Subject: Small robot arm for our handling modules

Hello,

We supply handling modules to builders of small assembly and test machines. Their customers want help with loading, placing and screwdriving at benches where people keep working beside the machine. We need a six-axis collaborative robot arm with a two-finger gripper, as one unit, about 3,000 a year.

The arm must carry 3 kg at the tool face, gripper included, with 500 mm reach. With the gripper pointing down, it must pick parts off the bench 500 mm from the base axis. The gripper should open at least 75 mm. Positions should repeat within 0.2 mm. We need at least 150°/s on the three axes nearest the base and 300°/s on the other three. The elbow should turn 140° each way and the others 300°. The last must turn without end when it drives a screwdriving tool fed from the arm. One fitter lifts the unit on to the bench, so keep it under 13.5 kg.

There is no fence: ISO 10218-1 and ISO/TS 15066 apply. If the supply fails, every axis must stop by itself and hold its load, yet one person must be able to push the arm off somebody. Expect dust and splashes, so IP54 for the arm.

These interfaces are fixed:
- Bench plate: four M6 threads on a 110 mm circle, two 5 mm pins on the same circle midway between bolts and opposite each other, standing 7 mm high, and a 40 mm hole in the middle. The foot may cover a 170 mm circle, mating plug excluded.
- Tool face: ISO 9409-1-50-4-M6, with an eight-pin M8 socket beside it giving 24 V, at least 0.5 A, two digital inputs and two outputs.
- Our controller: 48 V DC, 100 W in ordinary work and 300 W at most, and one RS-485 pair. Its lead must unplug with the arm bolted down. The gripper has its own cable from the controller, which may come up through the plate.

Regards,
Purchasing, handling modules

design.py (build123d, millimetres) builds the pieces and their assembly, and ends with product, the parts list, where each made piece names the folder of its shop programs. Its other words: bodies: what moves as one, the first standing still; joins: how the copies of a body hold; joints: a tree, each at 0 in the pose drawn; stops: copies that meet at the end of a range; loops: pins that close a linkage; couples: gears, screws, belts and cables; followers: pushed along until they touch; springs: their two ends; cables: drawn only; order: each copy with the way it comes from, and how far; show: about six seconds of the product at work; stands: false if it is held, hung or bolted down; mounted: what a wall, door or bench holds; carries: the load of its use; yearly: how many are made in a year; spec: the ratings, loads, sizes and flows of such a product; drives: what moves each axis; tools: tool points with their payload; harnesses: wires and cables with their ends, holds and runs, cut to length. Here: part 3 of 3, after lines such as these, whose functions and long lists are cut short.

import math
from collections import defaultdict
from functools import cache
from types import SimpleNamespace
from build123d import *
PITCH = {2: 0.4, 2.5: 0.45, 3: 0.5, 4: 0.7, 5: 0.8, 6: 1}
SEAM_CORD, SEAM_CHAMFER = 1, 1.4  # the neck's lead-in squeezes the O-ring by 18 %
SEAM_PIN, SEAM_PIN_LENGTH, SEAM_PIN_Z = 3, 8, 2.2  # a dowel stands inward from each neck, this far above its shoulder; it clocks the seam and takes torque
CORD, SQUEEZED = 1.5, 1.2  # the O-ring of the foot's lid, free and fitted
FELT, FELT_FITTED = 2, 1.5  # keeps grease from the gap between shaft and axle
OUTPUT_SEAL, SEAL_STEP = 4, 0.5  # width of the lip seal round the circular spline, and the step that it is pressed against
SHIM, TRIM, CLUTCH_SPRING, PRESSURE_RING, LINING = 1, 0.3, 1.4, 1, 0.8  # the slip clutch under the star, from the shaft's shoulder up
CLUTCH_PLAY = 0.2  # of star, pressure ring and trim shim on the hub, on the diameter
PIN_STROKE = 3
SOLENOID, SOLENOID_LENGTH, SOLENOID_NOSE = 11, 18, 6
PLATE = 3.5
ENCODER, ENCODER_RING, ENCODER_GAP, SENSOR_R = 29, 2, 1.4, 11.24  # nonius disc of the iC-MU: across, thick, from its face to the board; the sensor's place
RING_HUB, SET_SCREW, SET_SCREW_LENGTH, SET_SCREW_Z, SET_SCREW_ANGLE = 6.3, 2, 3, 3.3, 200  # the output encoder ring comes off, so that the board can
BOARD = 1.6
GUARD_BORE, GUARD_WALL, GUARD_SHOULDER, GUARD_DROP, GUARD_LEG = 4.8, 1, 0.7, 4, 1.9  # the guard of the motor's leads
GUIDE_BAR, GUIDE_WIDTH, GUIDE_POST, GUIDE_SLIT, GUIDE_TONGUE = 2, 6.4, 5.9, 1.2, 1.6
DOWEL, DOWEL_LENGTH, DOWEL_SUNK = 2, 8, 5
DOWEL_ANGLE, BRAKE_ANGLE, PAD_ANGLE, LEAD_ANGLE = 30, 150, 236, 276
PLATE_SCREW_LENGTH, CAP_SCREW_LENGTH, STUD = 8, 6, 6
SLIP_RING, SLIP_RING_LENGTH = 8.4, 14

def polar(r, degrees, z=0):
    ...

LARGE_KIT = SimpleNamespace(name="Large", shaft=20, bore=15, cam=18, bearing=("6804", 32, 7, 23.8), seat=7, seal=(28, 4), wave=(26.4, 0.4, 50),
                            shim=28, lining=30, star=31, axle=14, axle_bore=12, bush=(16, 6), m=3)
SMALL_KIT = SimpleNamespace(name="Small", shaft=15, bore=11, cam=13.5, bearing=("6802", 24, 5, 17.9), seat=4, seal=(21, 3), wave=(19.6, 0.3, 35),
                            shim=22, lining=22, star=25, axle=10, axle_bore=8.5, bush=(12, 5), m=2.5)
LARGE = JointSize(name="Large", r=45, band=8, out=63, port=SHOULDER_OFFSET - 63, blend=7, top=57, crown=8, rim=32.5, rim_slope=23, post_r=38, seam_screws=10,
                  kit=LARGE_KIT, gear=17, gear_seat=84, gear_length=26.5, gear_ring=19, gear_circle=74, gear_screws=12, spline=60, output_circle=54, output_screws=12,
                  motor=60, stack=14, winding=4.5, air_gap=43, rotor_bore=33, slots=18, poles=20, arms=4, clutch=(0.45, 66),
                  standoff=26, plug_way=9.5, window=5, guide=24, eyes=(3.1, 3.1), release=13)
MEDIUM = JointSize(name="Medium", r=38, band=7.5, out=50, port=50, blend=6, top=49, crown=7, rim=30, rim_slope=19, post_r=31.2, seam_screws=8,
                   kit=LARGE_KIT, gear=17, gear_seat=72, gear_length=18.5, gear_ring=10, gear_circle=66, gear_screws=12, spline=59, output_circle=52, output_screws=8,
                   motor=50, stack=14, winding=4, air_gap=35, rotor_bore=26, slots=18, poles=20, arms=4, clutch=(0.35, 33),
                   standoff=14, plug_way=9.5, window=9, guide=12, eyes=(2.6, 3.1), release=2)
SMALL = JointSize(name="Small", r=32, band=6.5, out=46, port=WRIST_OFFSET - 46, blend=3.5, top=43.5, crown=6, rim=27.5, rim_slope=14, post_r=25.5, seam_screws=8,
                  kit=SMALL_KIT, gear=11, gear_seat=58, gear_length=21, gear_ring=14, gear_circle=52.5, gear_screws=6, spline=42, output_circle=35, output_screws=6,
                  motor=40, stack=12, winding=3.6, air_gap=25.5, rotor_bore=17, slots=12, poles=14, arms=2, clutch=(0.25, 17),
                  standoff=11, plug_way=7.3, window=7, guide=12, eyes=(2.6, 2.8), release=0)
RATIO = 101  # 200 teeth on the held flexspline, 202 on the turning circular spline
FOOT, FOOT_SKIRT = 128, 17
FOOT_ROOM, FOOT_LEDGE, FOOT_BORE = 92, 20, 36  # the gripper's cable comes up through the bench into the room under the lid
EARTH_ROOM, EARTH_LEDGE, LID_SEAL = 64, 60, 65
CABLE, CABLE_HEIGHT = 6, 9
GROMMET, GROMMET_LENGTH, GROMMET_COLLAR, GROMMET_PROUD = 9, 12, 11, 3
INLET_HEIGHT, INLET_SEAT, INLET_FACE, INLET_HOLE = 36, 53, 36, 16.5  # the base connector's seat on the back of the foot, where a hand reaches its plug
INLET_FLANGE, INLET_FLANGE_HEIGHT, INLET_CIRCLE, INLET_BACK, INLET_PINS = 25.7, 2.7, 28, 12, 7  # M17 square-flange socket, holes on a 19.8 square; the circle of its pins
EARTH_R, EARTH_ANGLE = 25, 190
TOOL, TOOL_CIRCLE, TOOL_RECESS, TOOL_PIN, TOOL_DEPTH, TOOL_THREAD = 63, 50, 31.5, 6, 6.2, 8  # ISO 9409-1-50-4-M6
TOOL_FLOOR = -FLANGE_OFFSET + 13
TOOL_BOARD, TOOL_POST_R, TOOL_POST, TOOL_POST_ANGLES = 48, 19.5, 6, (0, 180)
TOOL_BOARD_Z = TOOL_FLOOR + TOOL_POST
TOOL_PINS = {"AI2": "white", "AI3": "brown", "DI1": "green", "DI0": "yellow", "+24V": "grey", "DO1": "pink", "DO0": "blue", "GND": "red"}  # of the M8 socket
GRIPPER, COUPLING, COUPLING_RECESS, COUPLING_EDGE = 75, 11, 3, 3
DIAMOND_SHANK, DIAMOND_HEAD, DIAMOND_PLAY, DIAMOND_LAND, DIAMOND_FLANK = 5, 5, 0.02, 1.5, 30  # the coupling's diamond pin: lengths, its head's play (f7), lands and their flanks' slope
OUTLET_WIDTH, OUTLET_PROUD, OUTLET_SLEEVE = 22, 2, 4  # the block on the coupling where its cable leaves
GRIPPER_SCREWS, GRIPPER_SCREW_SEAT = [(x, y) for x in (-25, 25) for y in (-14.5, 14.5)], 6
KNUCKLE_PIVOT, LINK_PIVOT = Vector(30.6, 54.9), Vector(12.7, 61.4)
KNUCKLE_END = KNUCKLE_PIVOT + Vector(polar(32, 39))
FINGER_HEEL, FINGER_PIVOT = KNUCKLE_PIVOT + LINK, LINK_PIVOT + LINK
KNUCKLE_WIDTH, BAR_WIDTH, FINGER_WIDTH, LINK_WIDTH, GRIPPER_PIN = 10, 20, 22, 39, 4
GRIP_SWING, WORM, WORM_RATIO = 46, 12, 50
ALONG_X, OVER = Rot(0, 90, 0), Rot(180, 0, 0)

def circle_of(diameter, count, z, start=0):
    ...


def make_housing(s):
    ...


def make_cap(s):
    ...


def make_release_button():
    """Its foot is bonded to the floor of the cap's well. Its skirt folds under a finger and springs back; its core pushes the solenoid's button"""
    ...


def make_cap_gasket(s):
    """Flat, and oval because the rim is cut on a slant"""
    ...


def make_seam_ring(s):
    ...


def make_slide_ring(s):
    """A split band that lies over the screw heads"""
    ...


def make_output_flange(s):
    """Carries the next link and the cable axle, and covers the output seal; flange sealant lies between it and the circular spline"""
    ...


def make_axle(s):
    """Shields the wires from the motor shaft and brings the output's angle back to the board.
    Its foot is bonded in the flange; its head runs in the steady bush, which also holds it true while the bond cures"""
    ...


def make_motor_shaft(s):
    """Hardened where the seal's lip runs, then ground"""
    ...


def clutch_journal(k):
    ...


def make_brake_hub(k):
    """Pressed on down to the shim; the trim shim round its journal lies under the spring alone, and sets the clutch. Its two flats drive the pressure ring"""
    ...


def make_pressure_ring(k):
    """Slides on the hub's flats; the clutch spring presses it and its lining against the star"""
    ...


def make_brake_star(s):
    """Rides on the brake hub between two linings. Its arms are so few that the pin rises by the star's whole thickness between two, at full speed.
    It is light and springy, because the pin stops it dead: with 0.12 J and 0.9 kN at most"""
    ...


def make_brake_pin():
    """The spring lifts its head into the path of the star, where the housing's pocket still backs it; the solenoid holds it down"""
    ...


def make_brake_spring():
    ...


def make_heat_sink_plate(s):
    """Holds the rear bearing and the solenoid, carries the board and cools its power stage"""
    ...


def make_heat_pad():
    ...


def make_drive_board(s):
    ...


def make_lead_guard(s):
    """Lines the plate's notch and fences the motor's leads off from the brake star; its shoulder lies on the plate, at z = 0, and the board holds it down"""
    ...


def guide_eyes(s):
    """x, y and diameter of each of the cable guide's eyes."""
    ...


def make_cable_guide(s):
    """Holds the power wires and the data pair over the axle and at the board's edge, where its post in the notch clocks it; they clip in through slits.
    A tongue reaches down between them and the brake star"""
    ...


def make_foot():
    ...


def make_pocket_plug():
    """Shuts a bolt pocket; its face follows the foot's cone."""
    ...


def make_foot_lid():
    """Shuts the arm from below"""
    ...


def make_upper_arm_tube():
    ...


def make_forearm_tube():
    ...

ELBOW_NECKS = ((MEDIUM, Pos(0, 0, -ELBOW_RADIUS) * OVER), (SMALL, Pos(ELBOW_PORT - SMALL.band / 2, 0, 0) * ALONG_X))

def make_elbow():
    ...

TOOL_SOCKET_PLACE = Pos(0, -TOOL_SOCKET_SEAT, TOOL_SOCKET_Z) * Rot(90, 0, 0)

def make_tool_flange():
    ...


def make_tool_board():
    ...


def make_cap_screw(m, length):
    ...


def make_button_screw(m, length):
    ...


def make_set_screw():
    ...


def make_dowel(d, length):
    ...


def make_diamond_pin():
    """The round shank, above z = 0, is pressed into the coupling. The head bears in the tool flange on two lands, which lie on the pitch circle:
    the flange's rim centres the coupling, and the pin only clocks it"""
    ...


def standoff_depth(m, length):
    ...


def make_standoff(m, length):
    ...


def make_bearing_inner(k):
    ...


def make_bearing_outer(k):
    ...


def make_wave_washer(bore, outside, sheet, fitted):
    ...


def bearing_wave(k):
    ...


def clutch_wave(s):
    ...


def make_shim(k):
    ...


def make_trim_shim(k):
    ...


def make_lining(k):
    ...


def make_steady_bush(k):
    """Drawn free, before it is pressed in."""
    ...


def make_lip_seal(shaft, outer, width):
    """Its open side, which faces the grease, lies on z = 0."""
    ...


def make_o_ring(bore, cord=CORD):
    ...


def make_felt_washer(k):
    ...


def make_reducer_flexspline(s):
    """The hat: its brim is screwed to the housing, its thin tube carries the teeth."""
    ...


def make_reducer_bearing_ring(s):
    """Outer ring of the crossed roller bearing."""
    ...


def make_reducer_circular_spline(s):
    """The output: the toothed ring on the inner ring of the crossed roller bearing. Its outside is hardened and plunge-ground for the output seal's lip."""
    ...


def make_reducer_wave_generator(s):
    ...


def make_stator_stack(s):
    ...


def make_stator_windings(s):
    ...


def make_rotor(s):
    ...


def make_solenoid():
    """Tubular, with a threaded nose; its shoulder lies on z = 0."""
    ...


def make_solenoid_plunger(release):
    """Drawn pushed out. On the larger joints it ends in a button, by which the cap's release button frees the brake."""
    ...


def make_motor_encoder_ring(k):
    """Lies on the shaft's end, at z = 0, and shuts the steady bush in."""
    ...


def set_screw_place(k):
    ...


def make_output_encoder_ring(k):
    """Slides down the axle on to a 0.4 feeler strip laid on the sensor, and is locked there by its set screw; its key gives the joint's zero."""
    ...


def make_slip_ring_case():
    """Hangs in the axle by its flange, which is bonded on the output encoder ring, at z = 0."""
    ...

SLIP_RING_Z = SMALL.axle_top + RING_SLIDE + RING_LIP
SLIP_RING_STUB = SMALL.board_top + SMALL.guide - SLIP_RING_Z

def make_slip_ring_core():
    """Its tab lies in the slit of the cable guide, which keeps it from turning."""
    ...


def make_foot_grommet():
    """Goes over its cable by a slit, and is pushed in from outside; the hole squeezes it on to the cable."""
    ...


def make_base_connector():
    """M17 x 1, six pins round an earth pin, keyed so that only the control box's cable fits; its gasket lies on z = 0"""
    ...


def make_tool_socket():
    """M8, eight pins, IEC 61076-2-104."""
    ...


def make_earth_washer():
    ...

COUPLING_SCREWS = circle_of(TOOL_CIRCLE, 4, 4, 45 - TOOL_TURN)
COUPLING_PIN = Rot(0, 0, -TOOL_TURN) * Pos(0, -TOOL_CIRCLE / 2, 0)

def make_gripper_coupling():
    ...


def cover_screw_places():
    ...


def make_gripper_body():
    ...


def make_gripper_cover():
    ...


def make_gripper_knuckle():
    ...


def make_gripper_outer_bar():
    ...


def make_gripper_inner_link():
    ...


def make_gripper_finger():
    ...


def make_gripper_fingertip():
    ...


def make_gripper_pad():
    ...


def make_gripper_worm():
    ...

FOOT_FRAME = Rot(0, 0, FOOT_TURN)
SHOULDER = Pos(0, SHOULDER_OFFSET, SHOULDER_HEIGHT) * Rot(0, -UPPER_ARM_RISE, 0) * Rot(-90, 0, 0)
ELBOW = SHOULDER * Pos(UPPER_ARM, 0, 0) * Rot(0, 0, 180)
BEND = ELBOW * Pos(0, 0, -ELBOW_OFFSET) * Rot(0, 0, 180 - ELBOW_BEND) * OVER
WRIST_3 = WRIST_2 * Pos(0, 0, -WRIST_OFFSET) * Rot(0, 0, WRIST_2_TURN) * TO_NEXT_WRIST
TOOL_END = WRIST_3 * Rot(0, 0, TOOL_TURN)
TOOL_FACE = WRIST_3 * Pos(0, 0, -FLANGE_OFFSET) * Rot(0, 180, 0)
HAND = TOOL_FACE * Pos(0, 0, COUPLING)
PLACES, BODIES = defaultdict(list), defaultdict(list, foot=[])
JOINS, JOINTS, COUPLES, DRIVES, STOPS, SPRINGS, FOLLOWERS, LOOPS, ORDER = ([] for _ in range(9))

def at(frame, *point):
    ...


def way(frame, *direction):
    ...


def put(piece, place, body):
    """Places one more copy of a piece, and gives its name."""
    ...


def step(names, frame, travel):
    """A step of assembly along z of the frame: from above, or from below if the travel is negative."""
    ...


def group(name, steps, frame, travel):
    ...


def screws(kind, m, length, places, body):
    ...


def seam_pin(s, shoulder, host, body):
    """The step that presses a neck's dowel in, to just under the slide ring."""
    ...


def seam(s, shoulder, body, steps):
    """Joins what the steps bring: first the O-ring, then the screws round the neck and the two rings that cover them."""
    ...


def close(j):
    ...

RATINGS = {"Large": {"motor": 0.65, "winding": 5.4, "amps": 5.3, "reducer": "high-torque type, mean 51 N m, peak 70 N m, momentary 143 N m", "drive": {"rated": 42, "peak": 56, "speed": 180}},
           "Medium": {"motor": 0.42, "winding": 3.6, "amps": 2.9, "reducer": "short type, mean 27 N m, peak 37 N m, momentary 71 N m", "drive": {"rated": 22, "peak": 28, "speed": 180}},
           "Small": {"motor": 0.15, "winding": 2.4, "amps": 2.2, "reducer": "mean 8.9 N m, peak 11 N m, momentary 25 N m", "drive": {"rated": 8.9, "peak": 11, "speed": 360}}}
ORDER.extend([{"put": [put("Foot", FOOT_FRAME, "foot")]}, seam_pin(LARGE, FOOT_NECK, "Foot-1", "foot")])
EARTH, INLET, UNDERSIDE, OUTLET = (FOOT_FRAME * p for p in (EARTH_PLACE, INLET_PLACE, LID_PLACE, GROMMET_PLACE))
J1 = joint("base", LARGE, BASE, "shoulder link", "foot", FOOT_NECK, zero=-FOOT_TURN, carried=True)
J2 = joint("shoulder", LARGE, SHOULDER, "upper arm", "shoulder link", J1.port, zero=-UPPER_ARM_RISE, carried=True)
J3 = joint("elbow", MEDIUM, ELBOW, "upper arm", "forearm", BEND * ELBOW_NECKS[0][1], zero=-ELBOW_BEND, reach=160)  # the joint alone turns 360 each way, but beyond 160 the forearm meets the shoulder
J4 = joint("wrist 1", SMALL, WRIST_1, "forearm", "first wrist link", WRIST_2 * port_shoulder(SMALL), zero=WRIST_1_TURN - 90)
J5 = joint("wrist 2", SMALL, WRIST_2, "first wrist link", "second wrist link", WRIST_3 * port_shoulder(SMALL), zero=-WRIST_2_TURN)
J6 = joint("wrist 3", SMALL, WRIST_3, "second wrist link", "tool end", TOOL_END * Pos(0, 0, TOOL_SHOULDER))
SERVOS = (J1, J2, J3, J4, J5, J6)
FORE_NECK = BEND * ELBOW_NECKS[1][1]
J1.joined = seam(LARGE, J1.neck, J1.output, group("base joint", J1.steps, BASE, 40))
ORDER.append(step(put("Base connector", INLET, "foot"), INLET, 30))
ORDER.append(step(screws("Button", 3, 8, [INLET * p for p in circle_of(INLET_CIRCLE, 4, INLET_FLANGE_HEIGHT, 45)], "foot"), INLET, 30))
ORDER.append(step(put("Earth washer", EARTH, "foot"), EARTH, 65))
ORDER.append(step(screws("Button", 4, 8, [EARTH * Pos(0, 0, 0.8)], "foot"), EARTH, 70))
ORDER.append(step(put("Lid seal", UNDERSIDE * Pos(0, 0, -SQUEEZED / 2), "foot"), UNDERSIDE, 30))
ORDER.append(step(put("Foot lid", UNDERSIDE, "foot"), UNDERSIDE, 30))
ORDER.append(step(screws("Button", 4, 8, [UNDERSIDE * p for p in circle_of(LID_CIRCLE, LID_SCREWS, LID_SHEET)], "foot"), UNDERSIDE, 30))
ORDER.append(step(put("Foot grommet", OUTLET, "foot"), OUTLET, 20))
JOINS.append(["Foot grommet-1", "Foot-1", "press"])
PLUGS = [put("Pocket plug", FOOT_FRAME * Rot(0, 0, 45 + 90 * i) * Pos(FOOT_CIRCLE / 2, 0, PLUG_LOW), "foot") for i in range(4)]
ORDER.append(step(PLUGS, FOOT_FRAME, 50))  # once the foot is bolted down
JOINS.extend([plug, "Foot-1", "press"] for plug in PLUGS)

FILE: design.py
J2.joined = seam(LARGE, J2.neck, J2.output, group("shoulder joint", J2.steps, SHOULDER, 40))
seam(LARGE, J2.port, "upper arm", [step(put("Upper arm tube", J2.port * Pos(0, 0, LARGE.band / 2), "upper arm"), J2.port, 40)])
J3.joined = seam(MEDIUM, J3.port, "upper arm", group("elbow joint", J3.steps, J3.port, -40))
seam(MEDIUM, J3.neck, "forearm", group("pinned elbow", [{"put": [put("Elbow", BEND, "forearm")]}, *[seam_pin(s, BEND * neck, "Elbow-1", "forearm") for s, neck in ELBOW_NECKS]], ELBOW, -40))
seam(SMALL, FORE_NECK, "forearm", [step(put("Forearm tube", FORE_NECK * Pos(0, 0, SMALL.band / 2), "forearm"), FORE_NECK, 40)])
for j in (J4, J5, J6):
    j.joined = seam(SMALL, j.port, j.case, group(f"{j.name} joint", j.steps, j.port, -40))

TOOL_POSTS = [TOOL_END * Pos(polar(TOOL_POST_R, a, TOOL_FLOOR)) for a in TOOL_POST_ANGLES]
TOOL_SOCKET = TOOL_END * TOOL_SOCKET_PLACE
seam(SMALL, J6.neck, "tool end", group("tool end", [{"put": [put("Tool flange", TOOL_END, "tool end")]},
                                                    step([put(f"Standoff M2.5x{TOOL_POST}", p, "tool end") for p in TOOL_POSTS], WRIST_3, 40),
                                                    step(put("Tool board", TOOL_END * Pos(0, 0, TOOL_BOARD_Z), "tool end"), WRIST_3, 40),
                                                    step(screws("Button", 2.5, 5, [p * Pos(0, 0, TOOL_POST + BOARD) for p in TOOL_POSTS], "tool end"), WRIST_3, 40),
                                                    step(put("Tool socket", TOOL_SOCKET, "tool end"), TOOL_SOCKET, 20),
                                                    seam_pin(SMALL, J6.neck, "Tool flange-1", "tool end")], WRIST_3, -40))
for j in SERVOS:
    close(j)


def gripper():
    """Each finger is a parallelogram; one worm turns both knuckles."""
    ORDER.extend(group("pinned coupling", [{"put": [put("Gripper coupling", TOOL_FACE, "tool end")]},
                                           step(put("Coupling dowel", TOOL_FACE * COUPLING_PIN, "tool end"), TOOL_FACE, -20)], TOOL_FACE, 20))
    ORDER.append(step(screws("Cap", 6, 10, [TOOL_FACE * p for p in COUPLING_SCREWS], "tool end"), TOOL_FACE, 25))
    JOINS.append(["Coupling dowel-1", "Gripper coupling-1", "press"])
    parts = [put("Gripper body", HAND, "tool end"), put("Gripper worm", HAND, "gripper worm"), *[put("Gripper cover screw", HAND * p, "tool end") for p in cover_screw_places()]]
    for side, turn in (("right", 0), ("left", 180)):
        frame = HAND * Rot(0, 0, turn)
        knuckle, link, finger = (f"{side} {part}" for part in ("knuckle", "inner link", "finger"))
        line = lambda p: {"at": at(frame, p.X, 0, p.Y), "axis": way(frame, 0, 1, 0)}
        parts += [put(f"Gripper {piece}", frame, body) for piece, body in (("cover", "tool end"), ("knuckle", knuckle), ("outer bar", knuckle), ("inner link", link),
                                                                           ("finger", finger), ("fingertip", finger), ("pad", finger))]
        parts += [put(f"Gripper {kind} pin", frame * Pos(p.X, length / 2, p.Y) * Rot(90, 0, 0), body)
                  for kind, length, pins in (("short", BAR_WIDTH, ((KNUCKLE_PIVOT, "tool end"), (KNUCKLE_END, knuckle), (FINGER_HEEL, knuckle))),
                                             ("long", LINK_WIDTH, ((LINK_PIVOT, "tool end"), (FINGER_PIVOT, finger)))) for p, body in pins]
        JOINTS.extend([{"name": "grip" if turn == 0 else knuckle, "type": "hinge", "on": "tool end", "moves": knuckle, **line(KNUCKLE_PIVOT), "range": [0, GRIP_SWING]},
                       {"name": link, "type": "hinge", "on": "tool end", "moves": link, **line(LINK_PIVOT)},
                       {"name": finger, "type": "hinge", "on": link, "moves": finger, **line(FINGER_PIVOT)}])
        LOOPS.append({"between": [finger, knuckle], **line(FINGER_HEEL)})
    JOINTS.append({"name": "gripper motor", "type": "hinge", "on": "tool end", "moves": "gripper worm", "at": at(HAND, 0, 0, 35), "axis": way(HAND)})
    COUPLES.extend([{"follows": "gripper motor", "drive": "grip", "ratio": WORM_RATIO, "between": ["Gripper worm-1", "Gripper knuckle-1"], "unit": True},
                    {"follows": "left knuckle", "drive": "gripper motor", "ratio": 1 / WORM_RATIO, "between": ["Gripper knuckle-2", "Gripper worm-1"], "unit": True}])
    DRIVES.append({"joint": "grip", "by": ["Gripper body-1", "Gripper worm-1"], "rated": 10, "peak": 20, "speed": 80, "brake": True})  # it has no brake: its worm locks itself
    ORDER.append(step(parts, HAND, 30))
    ORDER.append(step(screws("Cap", 5, 12, [HAND * Pos(x, y, GRIPPER_SCREW_SEAT) for x, y in GRIPPER_SCREWS], "tool end"), HAND, 80))


gripper()

# ================================================================ pieces
GREY, BLUE, BLACK = "#77787a paint", "#a5cbe6 plastic", "#161616 paint"
PIECES = {}


def made(name, material, finish, **more):
    PIECES[name] = {"folder": name.lower().replace(" ", "_"), "material": material, "finish": finish, **more}


def bought(name, sold_as, material, finish, grams, **more):
    PIECES[name] = {"bought": sold_as, "material": material, "finish": finish, "grams": grams, **more}


def thread(male, m, place, length, pitch=None):
    """A bought part's thread, along -z of its place."""
    return {"male": male, "d": m, "pitch": pitch or PITCH[m], "from": at(place), "to": at(place, 0, 0, -length)}


for piece in ("Foot", "Upper arm tube", "Forearm tube", "Tool flange"):
    made(piece, "aluminium 6061-T6", "aluminium")
made("Elbow", "aluminium A356", GREY)
made("Foot lid", "aluminium 5052-H32", "aluminium")
made("Pocket plug", "TPE", "black rubber")
made("Release button", "rubber CR", "black rubber")
made("Brake pin", "case-hardening steel 16MnCr5", "steel")
made("Brake spring", "spring steel", "steel")
made("Heat pad", "silicone", "grey rubber")  # filled to conduct heat
made("Tool board", "FR4", "green")
made("Last drive board", "FR4", "green")  # the small drive board, with the slip ring's fuse
# Grams of flexspline, bearing ring, circular spline, wave generator; stator stack, windings, rotor; output seal, clutch spring
for s, grams in ((LARGE, (58, 294, 257, 55, 110, 90, 53, 14, 0.6)), (MEDIUM, (37, 89, 111, 55, 69, 43, 38, 8, 0.4)), (SMALL, (29, 109, 92, 22, 51, 38, 21, 7, 0.2))):
    made(f"{s.name} housing", "aluminium A380", GREY)
    made(f"{s.name} cap", "PC-ABS", BLUE)
    made(f"{s.name} cap gasket", "foam", "black rubber")  # closed-cell EPDM
    made(f"{s.name} seam ring", "rubber CR", "black rubber")
    made(f"{s.name} slide ring", "acetal (POM)", "grey plastic", flexible=True)
    made(f"{s.name} output flange", "aluminium 6061-T6", "aluminium")
    made(f"{s.name} axle", "stainless steel 304", "steel")
    made(f"{s.name} motor shaft", "alloy steel 42CrMo4", "steel")
    made(f"{s.name} brake star", "spring steel 51CrV4", "steel")  # hardened and tempered
    made(f"{s.name} heat sink plate", "aluminium A380", "aluminium")
    made(f"{s.name} drive board", "FR4", "green")
    made(f"{s.name} cable guide", "PA6", "white plastic")
    unit = f"strain wave reducer, hollow hat set {s.gear} in a crossed roller bearing of {2 * s.gear_r}, to order, {RATIO} to 1, {RATINGS[s.name]['reducer']}"
    bought(f"{s.name} reducer flexspline", unit, "alloy steel", "bright steel", grams[0])
    bought(f"{s.name} reducer bearing ring", unit, "bearing steel", "grey steel", grams[1])
    bought(f"{s.name} reducer circular spline", unit, "bearing steel", "grey steel", grams[2],
           threads=[thread(False, s.m, p * OVER, 6) for p in circle_of(s.output_circle, s.output_screws, s.output_z)])
    bought(f"{s.name} reducer wave generator", unit, "bearing steel", "bright steel", grams[3])
    unit = f"frameless torque motor {s.motor} x {s.stack}, bore {s.rotor_bore}, {RATINGS[s.name]['motor']} N m, wound to order for 48 V, {RATINGS[s.name]['winding']} A"
    bought(f"{s.name} stator stack", unit, "laminated silicon steel", "steel", grams[4])
    bought(f"{s.name} stator windings", unit, "copper, potted", "copper", grams[5])
    bought(f"{s.name} rotor", unit, "steel ring with neodymium magnets", "nickel", grams[6])
    bought(f"{s.name} output seal", f"rotary shaft seal {s.spline} x {2 * s.seal_r:g} x {OUTPUT_SEAL}, nbr, springless lip for grease, to order", "rubber NBR", "black rubber", grams[7])
    PIECES[f"{s.name} seam seal"] = {"bought": f"ORING {2 * s.spigot_r}x{SEAM_CORD}"}
    bought(f"{s.name} clutch spring", "wave spring washer {1:g} x {0:g} x {2}, {4} N at {3} high".format(*clutch_wave(s), s.clutch[1]), "spring steel", "bright steel", grams[8], flexible=True)
for k, grams in ((LARGE_KIT, (2.5, 0.7, 7, 12, 2.4, 0.4, 0.4, 0.45)), (SMALL_KIT, (1.4, 0.3, 8, 12, 1.6, 0.2, 0.25, 0.3))):
    made(f"{k.name} brake hub", "free-cutting steel 11SMnPb30", "steel")
    made(f"{k.name} pressure ring", "steel DC01", "steel")
    made(f"{k.name} lead guard", "PA6", "white plastic")
    bought(f"{k.name} clutch shim", f"shim ring DIN 988, {k.shaft} x {k.shim} x {SHIM}", "steel", "bright steel", grams[4])
    bought(f"{k.name} trim shim", f"precision shim ring {clutch_journal(k) + CLUTCH_PLAY:g} x {k.shim} x {TRIM}, picked from 0.1 to 0.5 in steps of 0.05", "spring steel", "bright steel", grams[7])
    bought(f"{k.name} friction lining", f"friction washer for torque limiters, {k.lining} x {clutch_journal(k) + 2 * CLUTCH_PLAY:g} x {LINING}, dry, friction 0.35", "phenolic friction lining", "brown plastic", grams[5])
    bought(f"{k.name} steady bush", f"plain bearing sleeve {k.axle} x {k.bush[0]} x {k.bush[1]}, bore {k.axle + 0.03:g} to {k.axle + 0.07:g} once pressed into H7, dry-running, for 5 m/s", "PEEK with PTFE", "black plastic", grams[6])
    PIECES[f"{k.name} bearing inner ring"] = PIECES[f"{k.name} bearing outer ring"] = {"bought": f"BEARING {k.bearing[0]}"}
    bought(f"{k.name} felt washer", f"felt washer {k.axle - 0.5} x {k.cam - 0.5:g} x {FELT}, self-adhesive", "felt", "grey felt", 0.1)
    bought(f"{k.name} shaft seal", f"rotary shaft seal {k.shaft} x {k.seal[0]} x {k.seal[1]}, nbr", "rubber NBR", "black rubber", grams[0])
    bought(f"{k.name} wave washer", f"wave spring washer for bearing {k.bearing[0]}, {k.bearing[1] - 0.4} x {k.wave[0]} x {k.wave[1]}, {k.wave[2]} N", "spring steel", "bright steel", grams[1], flexible=True)
    bought(f"{k.name} motor encoder ring", f"magnetic encoder ring {ENCODER}, bore {k.bore}, nonius tracks of 32 and 31 pole pairs, hub to order", "steel with a bonded ferrite face", "blackened steel", grams[2])
    bought(f"{k.name} output encoder ring", f"magnetic encoder ring {ENCODER}, bore {k.axle}, nonius tracks of 32 and 31 pole pairs, keyed hub to order", "steel with a bonded ferrite face", "blackened steel", grams[3],
           threads=[thread(False, SET_SCREW, set_screw_place(k), SET_SCREW_LENGTH)])
for s in (LARGE, MEDIUM, SMALL):
    unit = f"tubular push solenoid {SOLENOID} x {SOLENOID_LENGTH}, 48 V, 1.5 W to hold, stroke {PIN_STROKE}" + (f", with release button {s.release} above it" if s.release else "")
    bought(f"{s.name} solenoid", unit, "steel and copper", "zinc steel", 11, threads=[thread(True, SOLENOID_NOSE, Location(), PLATE - 0.3, 0.5)])
    bought(f"{s.name} solenoid plunger", unit, "nickel-plated steel", "steel", 1.8 if s is LARGE else 1.5)
CAP_SCREWS = ((2.5, 8), (2.5, 20), (3, 8), (3, 16), (3, 25), (5, 12), (6, 10))
BUTTON_SCREWS = ((2.5, 5), (2.5, 6), (2.5, 8), (2.5, 18), (3, 6), (3, 8), (3, 18), (3, 30), (4, 8))
PIECES.update({f"Cap screw M{m}x{n}": {"bought": f"ISO4762 M{m}x{n}"} for m, n in CAP_SCREWS})
PIECES.update({f"Button screw M{m}x{n}": {"bought": f"ISO7380 M{m}x{n}", "finish": "zinc steel"} for m, n in BUTTON_SCREWS})
PIECES.update({"Plate dowel": {"bought": f"ISO2338 {DOWEL}x{DOWEL_LENGTH}"}, "Earth washer": {"bought": "ISO7089 M4"},
               "Seam dowel": {"bought": f"ISO2338 {SEAM_PIN}x{SEAM_PIN_LENGTH}"}, "Set screw": {"bought": f"ISO4026 M{SET_SCREW}x{SET_SCREW_LENGTH}"}, "Lid seal": {"bought": f"ORING {LID_SEAL}x{CORD}"}})
for m, n, grams in ((3, LARGE.standoff, 5.7), (3, MEDIUM.standoff, 3.1), (2.5, SMALL.standoff, 2), (2.5, TOOL_POST, 1.2)):
    bought(f"Standoff M{m}x{n}", f"male-female hexagon standoff M{m} x {n} + {STUD}, {m + 2.5:g} across flats, brass", "brass", "brass", grams,
           threads=[thread(True, m, Location(), STUD), thread(False, m, Pos(0, 0, n), standoff_depth(m, n))])
for part, grams in (("case", 2), ("core", 1)):
    bought(f"Slip ring {part}", f"capsule slip ring {SLIP_RING} x {SLIP_RING_LENGTH}, 4 ways, 48 V, 1 A", "plastic with gold contacts", "black plastic", grams)
bought("Foot grommet", f"slit cable grommet with collar, for a {GROMMET} mm hole and {CABLE} mm cable", "rubber EPDM", "black rubber", 0.8)
bought("Base connector", "circular connector M17, 7 pins, keyed, panel, square flange, with gasket and leads, 63 V, 14 A", "nickel-plated zinc", "nickel", 28)
bought("Tool socket", "circular connector M8 A, 8 pins, panel, front mount, with sealing ring, 30 V, 1.5 A", "nickel-plated brass", "nickel", 5, threads=[thread(True, 8, Location(), 5, 0.5)])
bought("Coupling dowel", f"diamond locating pin, head {TOOL_PIN} f7 x {DIAMOND_HEAD}, shank {TOOL_PIN} m6 x {DIAMOND_SHANK}, hardened and ground", "tool steel", "bright steel", 1.8)
bought("Gripper coupling", "gripper coupling for ISO 9409-1-50-4-M6, with its cable", "aluminium", BLACK, 130, threads=[thread(False, 5, Pos(x, y, COUPLING), 8) for x, y in GRIPPER_SCREWS])
for part, material, finish, grams in (("body", "aluminium", BLACK, 380), ("cover", "aluminium", BLACK, 45), ("cover screw", "stainless steel", "steel", 0.3), ("worm", "steel", "steel", 26),
                                      ("knuckle", "aluminium", BLACK, 22), ("outer bar", "aluminium", BLACK, 24), ("inner link", "aluminium", BLACK, 36), ("finger", "aluminium", BLACK, 15),
                                      ("fingertip", "aluminium", "aluminium", 17), ("pad", "silicone", "black rubber", 1.4),
                                      ("short pin", "stainless steel", "steel", 2), ("long pin", "stainless steel", "steel", 3.8)):
    bought(f"Gripper {part}", "adaptive two-finger gripper, stroke 85, 24 V, with motor and worm gearbox", material, finish, grams)

# ================================================================ wiring
# Rails: +48 V from the control box, 2.1 A in ordinary work and 6.3 A at most, through the base connector and on from board to board (J1, J3).
#        It is a safe low voltage. The box takes up the braking energy, and its electronic fuse of 6.3 A guards the bus as far as the elbow: two AWG24 wires and two 6 A pins a pole.
#        F1 of the elbow's board, 3 A, guards the two AWG28 wires and two 2 A pins a pole beyond it; the controller plans the wrists' moves within 2.5 A for all three.
#        F1 of the last board, 0.75 A, guards the 1 A slip ring, its AWG28 leads and the tool board. F2 of each board, 0.25 A, guards the brake's leads.
#        +5 V, 0.3 A, from U3 of each drive board, and +3.3 V from U8. +24 V, 0.6 A, from U2 of the tool board through its F1 to the tool socket.
# Each motor: gate driver U2 and half bridges Q1 to Q6 of its joint's board, by its three leads to J5. TH1 measures the bridges' heat; the winding's is reckoned from it and the current.
# Each brake: switches Q7 and Q8 in series, with diode D1, by the solenoid's two leads to J6: 6 W to pull in, then chopped to 1.5 W.
# Each encoder ring: sensor U5 under or U6 on that board, 17 bits a turn, with no cable. The field of its 1.28 mm poles dies away before the other sensor.
# Two safety channels: U1 reads the motor's ring and U7 the output's, and both the currents. They check each other, and either alone stops the bridges and drops the brake.
# Data: one twisted RS-485 pair, outside the power wires' sleeve, from board to board (J2, J4), ended by 120 ohms on the tool board.
# The control box's cable has four power cores, an earth core and a twisted pair, whose screen lies on the base connector's shell.
# The stop button is on the pendant: the control box slows the arm under power, then cuts the 48 V, which stops all bridges and lets all brake pins rise.
# The gripper has its driver inside, and takes 24 V, 1 A and RS-485 from the control box by its own cable, which hangs outside the arm.
# The power wires lie loose and straight in a braided sleeve, so that each takes a joint's twist by itself; all are laid with the joint at mid-travel, its zero.
# Its 360 degrees each way fall on 120 mm or more along the axis in base and shoulder, and on 88 in the wrists: 3000 and 4100 a metre, where the wires bear 3440 and 4400.
# Each bus harness is finished and tested on the bench; its upper plug passes the axles, windows and notches, and it is led on through each piece before that seam is shut.
# The wrists' fused outlet J3 has six pins, two of them unused, so that its plug doesn't go into the four-pin inlet J1.
HEAVY_WIRE, WIRE, FINE_WIRE = "AWG20 flex PTFE", "AWG24 flex PTFE", "AWG28 flex PTFE"
ARM_FUSE, WRIST_FUSE, TOOL_FUSE, BRAKE_FUSE = 6.3, 3, 0.75, 0.25
POWER, DATA = (("+48V", "red"), ("GND", "black")), (("BUS_A", "white"), ("BUS_B", "blue"))
SOCKETS = {"power": {"port": "J1", "axle": "J3"}, "data": {"port": "J2", "axle": "J4"}}
COVERS = {"power": "braid", "data": "twisted"}
# Free lengths under a cap, to each socket of the board
TAILS = {"Large": dict(J1=30, J2=32, J3=38, J4=38, J5=66, J6=21),
         "Medium": dict(J1=22, J2=20, J3=30, J4=25, J5=56, J6=18),
         "Small": dict(J1=17, J2=17, J3=25, J4=22, J5=54, J6=16)}
HARNESSES = []


def lead(on, frame, point, out, row, by="lead", **more):
    return {"on": on, "by": by, "at": at(frame, *point), "out": way(frame, *out), "row": way(frame, *row), **more}


def plug(board, ref, **more):
    return {"board": board, "ref": ref, "keyed": "like sockets of a board lie in parallel; a power socket behind a fuse has another series or pin count", **more}


def bus_end(j, kind, way_in, side, **more):
    """A bus harness where it comes to a board, by the port or the axle: its plug, its eye, its tail, and its way outward from that eye."""
    s, ref, eye = j.s, SOCKETS[kind][way_in], f"{side} eye"
    x, y, _ = guide_eyes(s)[kind, way_in]
    points = [(x, y, s.plate_z + 2), (s.r + 1, y, 0)] if way_in == "port" else [(x - 1, y, 0), (x - 1, y, s.flange_z + 4)]
    return SimpleNamespace(ends={side: plug(j.board, ref, **more)}, way=[at(j.frame, *p) for p in points], tail=[eye, TAILS[s.name][ref], side],
                           holds={eye: {"by": j.guide, "after": j.guide, "at": at(j.frame, x, y, s.board_top + s.guide - GUIDE_BAR / 2), "along": way(j.frame)}})


def bus_run(kind, via, tail=False):
    """The data pair is twisted right up to its plugs; the power wires' sleeve ends at the eyes."""
    return via if tail and kind == "power" else {"via": via, "cover": COVERS[kind]}


def bus_wires(kind, first, second, wire, amps, plus="+48V", pairs=2, first_pin=1):
    """plus: the supply's net; pairs: how many share the current; first_pin: where the count starts at the first end."""
    cores, wire, amps = (POWER * pairs, wire, amps / pairs) if kind == "power" else (DATA, FINE_WIRE, 0.05)
    return [[net.replace("+48V", plus), f"{first}.{first_pin + n}", f"{second}.{1 + n}", f"{wire} {colour}", amps] for n, (net, colour) in enumerate(cores)]


def bus(lower, leaves, upper, enters, length, wire, amps, between=()):
    for kind, name in (("power", "Bus"), ("data", "Data pair")):
        a, b = bus_end(lower, kind, leaves, "lower"), bus_end(upper, kind, enters, "upper", after=upper.joined)
        HARNESSES.append({"name": f"{name} to {upper.name}", "after": lower.joined, "ends": a.ends | b.ends, "holds": a.holds | b.holds,
                          "runs": [bus_run(kind, ["lower eye", length, *a.way, *between, *b.way[::-1], "upper eye"]), *[bus_run(kind, end.tail, tail=True) for end in (a, b)]],
                          "wires": bus_wires(kind, "lower", "upper", wire, amps, "+48V" if lower.s is LARGE else "FUSED_48V>+48V")})


def inlet_end(*pins):
    """Some of the base connector's leads: 1 to 4 carry the supply, 5 and 6 the data, and 7, in the middle, is the earth."""
    spots = {str(n): Vector(polar(INLET_PINS / 2 * (n < 7), 60 * n + 30, -INLET_BACK)) for n in pins}
    return lead("Base connector-1", INLET, sum(spots.values(), Vector()) / len(pins), (0, 0, -1), (0, 1, 0), pins={n: at(INLET, *p) for n, p in spots.items()})


def base_leads():
    bend = [at(FOOT_FRAME, 0, y, z) for y, z in ((18, INLET_HEIGHT + 1), (0, EARTH_LEDGE))]
    for kind, name, pins in (("power", "Base leads", (1, 2, 3, 4)), ("data", "Data pair to base", (5, 6))):
        top = bus_end(J1, kind, "axle", "upper")
        HARNESSES.append({"name": name, "after": "Base connector-1", "ends": {"inlet": inlet_end(*pins), **top.ends}, "holds": top.holds,
                          "runs": [bus_run(kind, ["inlet", 196, *bend, *top.way[::-1], "upper eye"]), bus_run(kind, top.tail, tail=True)],
                          "wires": bus_wires(kind, "inlet", "upper", WIRE, ARM_FUSE, first_pin=pins[0])})
    HARNESSES.append({"name": "Earth lead", "after": "Base connector-1",
                      "ends": {"inlet": inlet_end(7), "earth": lead("Foot-1", EARTH, (0, 0, 0), polar(1, 115 - EARTH_ANGLE), (0, 0, 1), "ring M4")},
                      "runs": [["inlet", 58, at(FOOT_FRAME, -3, 20, INLET_HEIGHT + 8), "earth"]], "wires": [["PE", "inlet.7", "earth.1", "0.75 mm2 flex green-yellow"]]})


def joint_leads(j):
    s, amps, tails = j.s, RATINGS[j.s.name]["amps"], TAILS[j.s.name]
    notch, brake = j.frame * Rot(0, 0, LEAD_ANGLE), j.frame * Rot(0, 0, BRAKE_ANGLE)
    HARNESSES.append({"name": f"Motor leads of {j.name}", "after": j.windings,
                      "ends": {"motor": lead(j.windings, notch, (s.motor / 2 - 1.9, 0, s.stator_top + 1.3), (1, 0, 0), (0, 1, 0)), "plug": {"board": j.board, "ref": "J5", "after": j.board}},
                      "runs": [["motor", tails["J5"], at(notch, s.eye_r + 1, 0, s.plate_z - GUARD_DROP), at(notch, s.eye_r, 0, s.board_top), "plug"]],
                      "wires": [[phase, f"motor.{n}", f"plug.{n}", f"{HEAVY_WIRE if s is LARGE else WIRE} {colour}", amps]
                                for n, (phase, colour) in enumerate(zip("UVW", ("yellow", "red", "black")), 1)]})
    HARNESSES.append({"name": f"Brake leads of {j.name}", "after": j.board,
                      "ends": {"coil": lead(j.solenoid, brake, (s.pin_r - 3.8, 0, s.plate_z + PLATE + SOLENOID_LENGTH), (0, 0, 1), (0, 1, 0)), "plug": {"board": j.board, "ref": "J6"}},
                      "runs": [["coil", tails["J6"], "plug"]],
                      "wires": [["BRAKE_48V", "coil.1", "plug.1", f"{FINE_WIRE} red", 0.07], ["BRAKE", "coil.2", "plug.2", f"{FINE_WIRE} black", 0.07]]})


def tool_wires():
    top, here = SLIP_RING_Z, lambda *p: at(TOOL_END, *p)
    wires = lambda plus: [*bus_wires("power", "ring", "power", FINE_WIRE, TOOL_FUSE, plus, pairs=1), *bus_wires("data", "ring", "data", FINE_WIRE, 0, first_pin=3)]
    HARNESSES.append({"name": "Slip ring to wrist 3", "after": J6.slip_ring[0],
                      "ends": {"ring": lead(J6.slip_ring[1], WRIST_3, (0, 0, top + SLIP_RING_STUB), (0, 0, 1), (1, 0, 0)), "power": plug(J6.board, "J3"), "data": plug(J6.board, "J4")},
                      "runs": [bus_run(kind, ["ring", TAILS["Small"][refs["axle"]], kind], tail=True) for kind, refs in SOCKETS.items()], "wires": wires("FUSED_48V")})
    loop = lambda side: [here(side * x, y, SMALL.flange_z - drop) for x, y, drop in ((2, 6, 6), (4, 15, 8), (11, 13, 8), (16, 4, 8), (14, -5, 7), (7, -4, 4))]
    HARNESSES.append({"name": "Slip ring to tool", "after": J6.slip_ring[0],  # a loop in each pair lets them be plugged before the flange goes on
                      "ends": {"ring": lead(J6.slip_ring[0], TOOL_END, (0, 0, top - SLIP_RING_LENGTH), (0, 0, -1), (1, 0, 0)), "power": plug("Tool board-1", "J1"), "data": plug("Tool board-1", "J2")},
                      "holds": {"fork": {"at": here(0, 0, SMALL.output_z), "along": way(TOOL_END, 0, 0, -1)}},
                      "runs": [["ring", 60, "fork", 66, *loop(1), "power"], bus_run("data", ["fork", 68, *loop(-1), "data"])], "wires": wires("+48V")})
    HARNESSES.append({"name": "Tool socket leads", "after": "Tool socket-1",
                      "ends": {"socket": lead("Tool socket-1", TOOL_SOCKET, (0, 0, -5), (0, 0, -1), (1, 0, 0)), "plug": {"board": "Tool board-1", "ref": "J3", "fitted_in_place": True}},
                      "runs": [["socket", 21, "plug"]],
                      "wires": [[net, f"socket.{n}", f"plug.{n}", f"{FINE_WIRE} {colour}", 0.01 if net[1] == "I" else 0.6] for n, (net, colour) in enumerate(TOOL_PINS.items(), 1)]})


base_leads()
bus(J1, "port", J2, "axle", 171, WIRE, ARM_FUSE)
bus(J2, "port", J3, "port", 256, WIRE, ARM_FUSE)
bus(J3, "axle", J4, "port", 344, FINE_WIRE, WRIST_FUSE, [at(BEND, 12, 0, -12), at(FORE_NECK)])
bus(J4, "axle", J5, "port", 133, FINE_WIRE, WRIST_FUSE)
bus(J5, "axle", J6, "port", 134, FINE_WIRE, WRIST_FUSE)
tool_wires()
for j in SERVOS:
    joint_leads(j)
# The gripper's cable comes up through the bench under the foot, leaves by the side grommet, loops round behind the foot and hangs from the coupling.
# With the grommet pulled, it draws out while the arm stays bolted down.
# It is sold with the coupling, and is long enough only for work at this bench: the controller's limits are set to suit it
ON_THE_BENCH = [(-109, -8), (-145, 12), (-154, 57), (-131, 95), (-91, 105), (-32, 96), (32, 97), (93, 103)]
CABLES = [{"d": CABLE, "finish": "black rubber",
           "through": [["foot", at(FOOT_FRAME, -15, 0, CABLE / 2)], *[["foot", at(OUTLET, 0, 0, z), way(OUTLET)] for z in ((FOOT_ROOM - FOOT) / 2, GROMMET_PROUD)],
                       *[["foot", [x, y, CABLE / 2 + 1]] for x, y in ON_THE_BENCH], ["foot", [140, 110, 30]], ["foot", [176, 130, 68], [0.45, 0.25, 0.85]],
                       ["shoulder link", [243, 160, 254], [0.26, -0.05, 0.96]], ["tool end", at(TOOL_FACE, -GRIPPER / 2 - OUTLET_PROUD - OUTLET_SLEEVE, 0, COUPLING / 2), way(TOOL_FACE, 1, 0, 0)]]}]


def copies(name, piece):
    return [place * piece for place in PLACES[name]]


if __name__ == "__main__":
    assembly = Compound(children=[
        *copies("Foot", make_foot()),  # Foot
        *copies("Seam dowel", make_dowel(SEAM_PIN, SEAM_PIN_LENGTH)),  # Seam dowel
        *copies("Earth washer", make_earth_washer()),  # Earth washer
        *copies("Button screw M4x8", make_button_screw(4, 8)),  # Button screw M4x8
        *copies("Large housing", make_housing(LARGE)),  # Large housing
        *copies("Large stator stack", make_stator_stack(LARGE)),  # Large stator stack
        *copies("Large stator windings", make_stator_windings(LARGE)),  # Large stator windings
        *copies("Large shaft seal", make_lip_seal(LARGE_KIT.shaft, *LARGE_KIT.seal)),  # Large shaft seal
        *copies("Plate dowel", make_dowel(DOWEL, DOWEL_LENGTH)),  # Plate dowel
        *copies("Brake spring", make_brake_spring()),  # Brake spring
        *copies("Brake pin", make_brake_pin()),  # Brake pin
        *copies("Large motor shaft", make_motor_shaft(LARGE)),  # Large motor shaft
        *copies("Large rotor", make_rotor(LARGE)),  # Large rotor
        *copies("Large steady bush", make_steady_bush(LARGE_KIT)),  # Large steady bush
        *copies("Large clutch shim", make_shim(LARGE_KIT)),  # Large clutch shim
        *copies("Large brake hub", make_brake_hub(LARGE_KIT)),  # Large brake hub
        *copies("Large pressure ring", make_pressure_ring(LARGE_KIT)),  # Large pressure ring
        *copies("Large friction lining", make_lining(LARGE_KIT)),  # Large friction lining
        *copies("Large trim shim", make_trim_shim(LARGE_KIT)),  # Large trim shim
        *copies("Large clutch spring", make_wave_washer(*clutch_wave(LARGE))),  # Large clutch spring
        *copies("Large brake star", make_brake_star(LARGE)),  # Large brake star
        *copies("Large bearing inner ring", make_bearing_inner(LARGE_KIT)),  # Large bearing inner ring
        *copies("Large bearing outer ring", make_bearing_outer(LARGE_KIT)),  # Large bearing outer ring
        *copies("Large wave washer", make_wave_washer(*bearing_wave(LARGE_KIT))),  # Large wave washer
        *copies("Large heat sink plate", make_heat_sink_plate(LARGE)),  # Large heat sink plate
        *copies("Cap screw M3x8", make_cap_screw(3, 8)),  # Cap screw M3x8
        *copies("Large solenoid", make_solenoid()),  # Large solenoid
        *copies("Large solenoid plunger", make_solenoid_plunger(LARGE.release)),  # Large solenoid plunger
        *copies("Large motor encoder ring", make_motor_encoder_ring(LARGE_KIT)),  # Large motor encoder ring
        *copies("Heat pad", make_heat_pad()),  # Heat pad
        *copies("Large lead guard", make_lead_guard(LARGE)),  # Large lead guard
        *copies("Large drive board", make_drive_board(LARGE)),  # Large drive board
        *copies("Standoff M3x26", make_standoff(3, 26)),  # Standoff M3x26
        *copies("Large reducer flexspline", make_reducer_flexspline(LARGE)),  # Large reducer flexspline
        *copies("Large reducer bearing ring", make_reducer_bearing_ring(LARGE)),  # Large reducer bearing ring
        *copies("Large reducer circular spline", make_reducer_circular_spline(LARGE)),  # Large reducer circular spline
        *copies("Large reducer wave generator", make_reducer_wave_generator(LARGE)),  # Large reducer wave generator
        *copies("Cap screw M3x25", make_cap_screw(3, 25)),  # Cap screw M3x25
        *copies("Large output flange", make_output_flange(LARGE)),  # Large output flange
        *copies("Large axle", make_axle(LARGE)),  # Large axle
        *copies("Large output seal", make_lip_seal(LARGE.spline, 2 * LARGE.seal_r, OUTPUT_SEAL)),  # Large output seal
        *copies("Large felt washer", make_felt_washer(LARGE_KIT)),  # Large felt washer
        *copies("Large output encoder ring", make_output_encoder_ring(LARGE_KIT)),  # Large output encoder ring
        *copies("Set screw", make_set_screw()),  # Set screw
        *copies("Large cable guide", make_cable_guide(LARGE)),  # Large cable guide
        *copies("Button screw M3x30", make_button_screw(3, 30)),  # Button screw M3x30
        *copies("Button screw M3x18", make_button_screw(3, 18)),  # Button screw M3x18
        *copies("Medium housing", make_housing(MEDIUM)),  # Medium housing
        *copies("Medium stator stack", make_stator_stack(MEDIUM)),  # Medium stator stack
        *copies("Medium stator windings", make_stator_windings(MEDIUM)),  # Medium stator windings
        *copies("Medium motor shaft", make_motor_shaft(MEDIUM)),  # Medium motor shaft
        *copies("Medium rotor", make_rotor(MEDIUM)),  # Medium rotor
        *copies("Medium clutch spring", make_wave_washer(*clutch_wave(MEDIUM))),  # Medium clutch spring
        *copies("Medium brake star", make_brake_star(MEDIUM)),  # Medium brake star
        *copies("Medium heat sink plate", make_heat_sink_plate(MEDIUM)),  # Medium heat sink plate
        *copies("Medium solenoid", make_solenoid()),  # Medium solenoid
        *copies("Medium solenoid plunger", make_solenoid_plunger(MEDIUM.release)),  # Medium solenoid plunger
        *copies("Medium drive board", make_drive_board(MEDIUM)),  # Medium drive board
        *copies("Standoff M3x14", make_standoff(3, 14)),  # Standoff M3x14
        *copies("Medium reducer flexspline", make_reducer_flexspline(MEDIUM)),  # Medium reducer flexspline
        *copies("Medium reducer bearing ring", make_reducer_bearing_ring(MEDIUM)),  # Medium reducer bearing ring
        *copies("Medium reducer circular spline", make_reducer_circular_spline(MEDIUM)),  # Medium reducer circular spline
        *copies("Medium reducer wave generator", make_reducer_wave_generator(MEDIUM)),  # Medium reducer wave generator
        *copies("Cap screw M3x16", make_cap_screw(3, 16)),  # Cap screw M3x16
        *copies("Medium output flange", make_output_flange(MEDIUM)),  # Medium output flange
        *copies("Medium axle", make_axle(MEDIUM)),  # Medium axle
        *copies("Medium output seal", make_lip_seal(MEDIUM.spline, 2 * MEDIUM.seal_r, OUTPUT_SEAL)),  # Medium output seal
        *copies("Medium cable guide", make_cable_guide(MEDIUM)),  # Medium cable guide
        *copies("Small housing", make_housing(SMALL)),  # Small housing
        *copies("Small stator stack", make_stator_stack(SMALL)),  # Small stator stack
        *copies("Small stator windings", make_stator_windings(SMALL)),  # Small stator windings
        *copies("Small shaft seal", make_lip_seal(SMALL_KIT.shaft, *SMALL_KIT.seal)),  # Small shaft seal
        *copies("Small motor shaft", make_motor_shaft(SMALL)),  # Small motor shaft
        *copies("Small rotor", make_rotor(SMALL)),  # Small rotor
        *copies("Small steady bush", make_steady_bush(SMALL_KIT)),  # Small steady bush
        *copies("Small clutch shim", make_shim(SMALL_KIT)),  # Small clutch shim
        *copies("Small brake hub", make_brake_hub(SMALL_KIT)),  # Small brake hub
        *copies("Small pressure ring", make_pressure_ring(SMALL_KIT)),  # Small pressure ring
        *copies("Small friction lining", make_lining(SMALL_KIT)),  # Small friction lining
        *copies("Small trim shim", make_trim_shim(SMALL_KIT)),  # Small trim shim
        *copies("Small clutch spring", make_wave_washer(*clutch_wave(SMALL))),  # Small clutch spring
        *copies("Small brake star", make_brake_star(SMALL)),  # Small brake star
        *copies("Small bearing inner ring", make_bearing_inner(SMALL_KIT)),  # Small bearing inner ring
        *copies("Small bearing outer ring", make_bearing_outer(SMALL_KIT)),  # Small bearing outer ring
        *copies("Small wave washer", make_wave_washer(*bearing_wave(SMALL_KIT))),  # Small wave washer
        *copies("Small heat sink plate", make_heat_sink_plate(SMALL)),  # Small heat sink plate
        *copies("Cap screw M2.5x8", make_cap_screw(2.5, 8)),  # Cap screw M2.5x8
        *copies("Small solenoid", make_solenoid()),  # Small solenoid
        *copies("Small solenoid plunger", make_solenoid_plunger(SMALL.release)),  # Small solenoid plunger
        *copies("Small motor encoder ring", make_motor_encoder_ring(SMALL_KIT)),  # Small motor encoder ring
        *copies("Small lead guard", make_lead_guard(SMALL)),  # Small lead guard
        *copies("Small drive board", make_drive_board(SMALL)),  # Small drive board
        *copies("Standoff M2.5x11", make_standoff(2.5, 11)),  # Standoff M2.5x11
        *copies("Small reducer flexspline", make_reducer_flexspline(SMALL)),  # Small reducer flexspline
        *copies("Small reducer bearing ring", make_reducer_bearing_ring(SMALL)),  # Small reducer bearing ring
        *copies("Small reducer circular spline", make_reducer_circular_spline(SMALL)),  # Small reducer circular spline
        *copies("Small reducer wave generator", make_reducer_wave_generator(SMALL)),  # Small reducer wave generator
        *copies("Cap screw M2.5x20", make_cap_screw(2.5, 20)),  # Cap screw M2.5x20
        *copies("Small output flange", make_output_flange(SMALL)),  # Small output flange
        *copies("Small axle", make_axle(SMALL)),  # Small axle
        *copies("Small output seal", make_lip_seal(SMALL.spline, 2 * SMALL.seal_r, OUTPUT_SEAL)),  # Small output seal
        *copies("Small felt washer", make_felt_washer(SMALL_KIT)),  # Small felt washer
        *copies("Small output encoder ring", make_output_encoder_ring(SMALL_KIT)),  # Small output encoder ring
        *copies("Small cable guide", make_cable_guide(SMALL)),  # Small cable guide
        *copies("Button screw M2.5x18", make_button_screw(2.5, 18)),  # Button screw M2.5x18
        *copies("Last drive board", make_drive_board(SMALL)),  # Last drive board
        *copies("Slip ring case", make_slip_ring_case()),  # Slip ring case
        *copies("Slip ring core", make_slip_ring_core()),  # Slip ring core
        *copies("Large seam seal", make_o_ring(2 * LARGE.spigot_r, SEAM_CORD)),  # Large seam seal
        *copies("Button screw M3x8", make_button_screw(3, 8)),  # Button screw M3x8
        *copies("Large slide ring", make_slide_ring(LARGE)),  # Large slide ring
        *copies("Large seam ring", make_seam_ring(LARGE)),  # Large seam ring
        *copies("Lid seal", make_o_ring(LID_SEAL)),  # Lid seal
        *copies("Foot lid", make_foot_lid()),  # Foot lid
        *copies("Foot grommet", make_foot_grommet()),  # Foot grommet
        *copies("Base connector", make_base_connector()),  # Base connector
        *copies("Pocket plug", make_pocket_plug()),  # Pocket plug
        *copies("Upper arm tube", make_upper_arm_tube()),  # Upper arm tube
        *copies("Medium seam seal", make_o_ring(2 * MEDIUM.spigot_r, SEAM_CORD)),  # Medium seam seal
        *copies("Medium slide ring", make_slide_ring(MEDIUM)),  # Medium slide ring
        *copies("Medium seam ring", make_seam_ring(MEDIUM)),  # Medium seam ring
        *copies("Elbow", make_elbow()),  # Elbow
        *copies("Forearm tube", make_forearm_tube()),  # Forearm tube
        *copies("Small seam seal", make_o_ring(2 * SMALL.spigot_r, SEAM_CORD)),  # Small seam seal
        *copies("Button screw M2.5x8", make_button_screw(2.5, 8)),  # Button screw M2.5x8
        *copies("Small slide ring", make_slide_ring(SMALL)),  # Small slide ring
        *copies("Small seam ring", make_seam_ring(SMALL)),  # Small seam ring
        *copies("Tool flange", make_tool_flange()),  # Tool flange
        *copies("Standoff M2.5x6", make_standoff(2.5, 6)),  # Standoff M2.5x6
        *copies("Tool board", make_tool_board()),  # Tool board
        *copies("Button screw M2.5x5", make_button_screw(2.5, 5)),  # Button screw M2.5x5
        *copies("Tool socket", make_tool_socket()),  # Tool socket
        *copies("Large cap gasket", make_cap_gasket(LARGE)),  # Large cap gasket
        *copies("Large cap", make_cap(LARGE)),  # Large cap
        *copies("Release button", make_release_button()),  # Release button
        *copies("Button screw M3x6", make_button_screw(3, 6)),  # Button screw M3x6
        *copies("Medium cap gasket", make_cap_gasket(MEDIUM)),  # Medium cap gasket
        *copies("Medium cap", make_cap(MEDIUM)),  # Medium cap
        *copies("Small cap gasket", make_cap_gasket(SMALL)),  # Small cap gasket
        *copies("Small cap", make_cap(SMALL)),  # Small cap
        *copies("Button screw M2.5x6", make_button_screw(2.5, 6)),  # Button screw M2.5x6
        *copies("Coupling dowel", make_diamond_pin()),  # Coupling dowel
        *copies("Gripper coupling", make_gripper_coupling()),  # Gripper coupling
        *copies("Cap screw M6x10", make_cap_screw(6, 10)),  # Cap screw M6x10
        *copies("Gripper body", make_gripper_body()),  # Gripper body
        *copies("Gripper worm", make_gripper_worm()),  # Gripper worm
        *copies("Gripper cover screw", make_button_screw(2.5, 4)),  # Gripper cover screw
        *copies("Gripper cover", make_gripper_cover()),  # Gripper cover
        *copies("Gripper knuckle", make_gripper_knuckle()),  # Gripper knuckle
        *copies("Gripper outer bar", make_gripper_outer_bar()),  # Gripper outer bar
        *copies("Gripper inner link", make_gripper_inner_link()),  # Gripper inner link
        *copies("Gripper finger", make_gripper_finger()),  # Gripper finger
        *copies("Gripper fingertip", make_gripper_fingertip()),  # Gripper fingertip
        *copies("Gripper pad", make_gripper_pad()),  # Gripper pad
        *copies("Gripper short pin", make_dowel(GRIPPER_PIN, BAR_WIDTH)),  # Gripper short pin
        *copies("Gripper long pin", make_dowel(GRIPPER_PIN, LINK_WIDTH)),  # Gripper long pin
        *copies("Cap screw M5x12", make_cap_screw(5, 12)),  # Cap screw M5x12
    ])

product = {
    "name": "Six-axis collaborative robot arm, 3 kg, with two-finger gripper",
    "yearly": 3000,
    "pieces": PIECES,
    "bodies": BODIES,
    "joins": JOINS,
    "joints": JOINTS,
    "stops": STOPS,
    "loops": LOOPS,
    "couples": COUPLES,
    "followers": FOLLOWERS,
    "springs": SPRINGS,
    "drives": DRIVES,
    "tools": [{"on": "Tool flange-1", "at": at(TOOL_FACE), "payload_kg": 3}],
    "harnesses": HARNESSES,
    "cables": CABLES,
    "order": ORDER,
    "show": [{"move": {"shoulder": -12, "elbow": 78, "wrist 1": 58, "grip": GRIP_SWING}, "seconds": 1.5},
             {"move": {"grip": 15}, "seconds": 0.5},
             {"move": {"base": -75, "shoulder": -35, "elbow": 70, "wrist 1": 27, "wrist 2": 40, "wrist 3": -60}, "seconds": 1.5},
             {"move": {"base": -100, "shoulder": -15, "elbow": 86, "wrist 1": 63, "wrist 2": 0, "wrist 3": 60}, "seconds": 1.2},
             {"move": {"grip": GRIP_SWING}, "seconds": 0.4},
             {"move": {"base": 0, "shoulder": 0, "elbow": 0, "wrist 1": 0, "wrist 3": 0, "grip": 0}, "seconds": 1.6}],
    "carries": [{"on": ["Tool flange-1"], "newtons": 30}],
    "stands": False,
    "mounted": ["Foot-1"],
    "spec": {"grams": 11900, "volts": 48, "watts": 100, "ip": 54, "mates": [["Foot-1", "PCD 110"], ["Tool flange-1", "PCD 50"]],  # arm 11 kg, gripper 0.9 kg
             "loads": [{"joint": j.name, "newton_metres": RATINGS[j.s.name]["drive"]["peak"]} for j in SERVOS]},
}
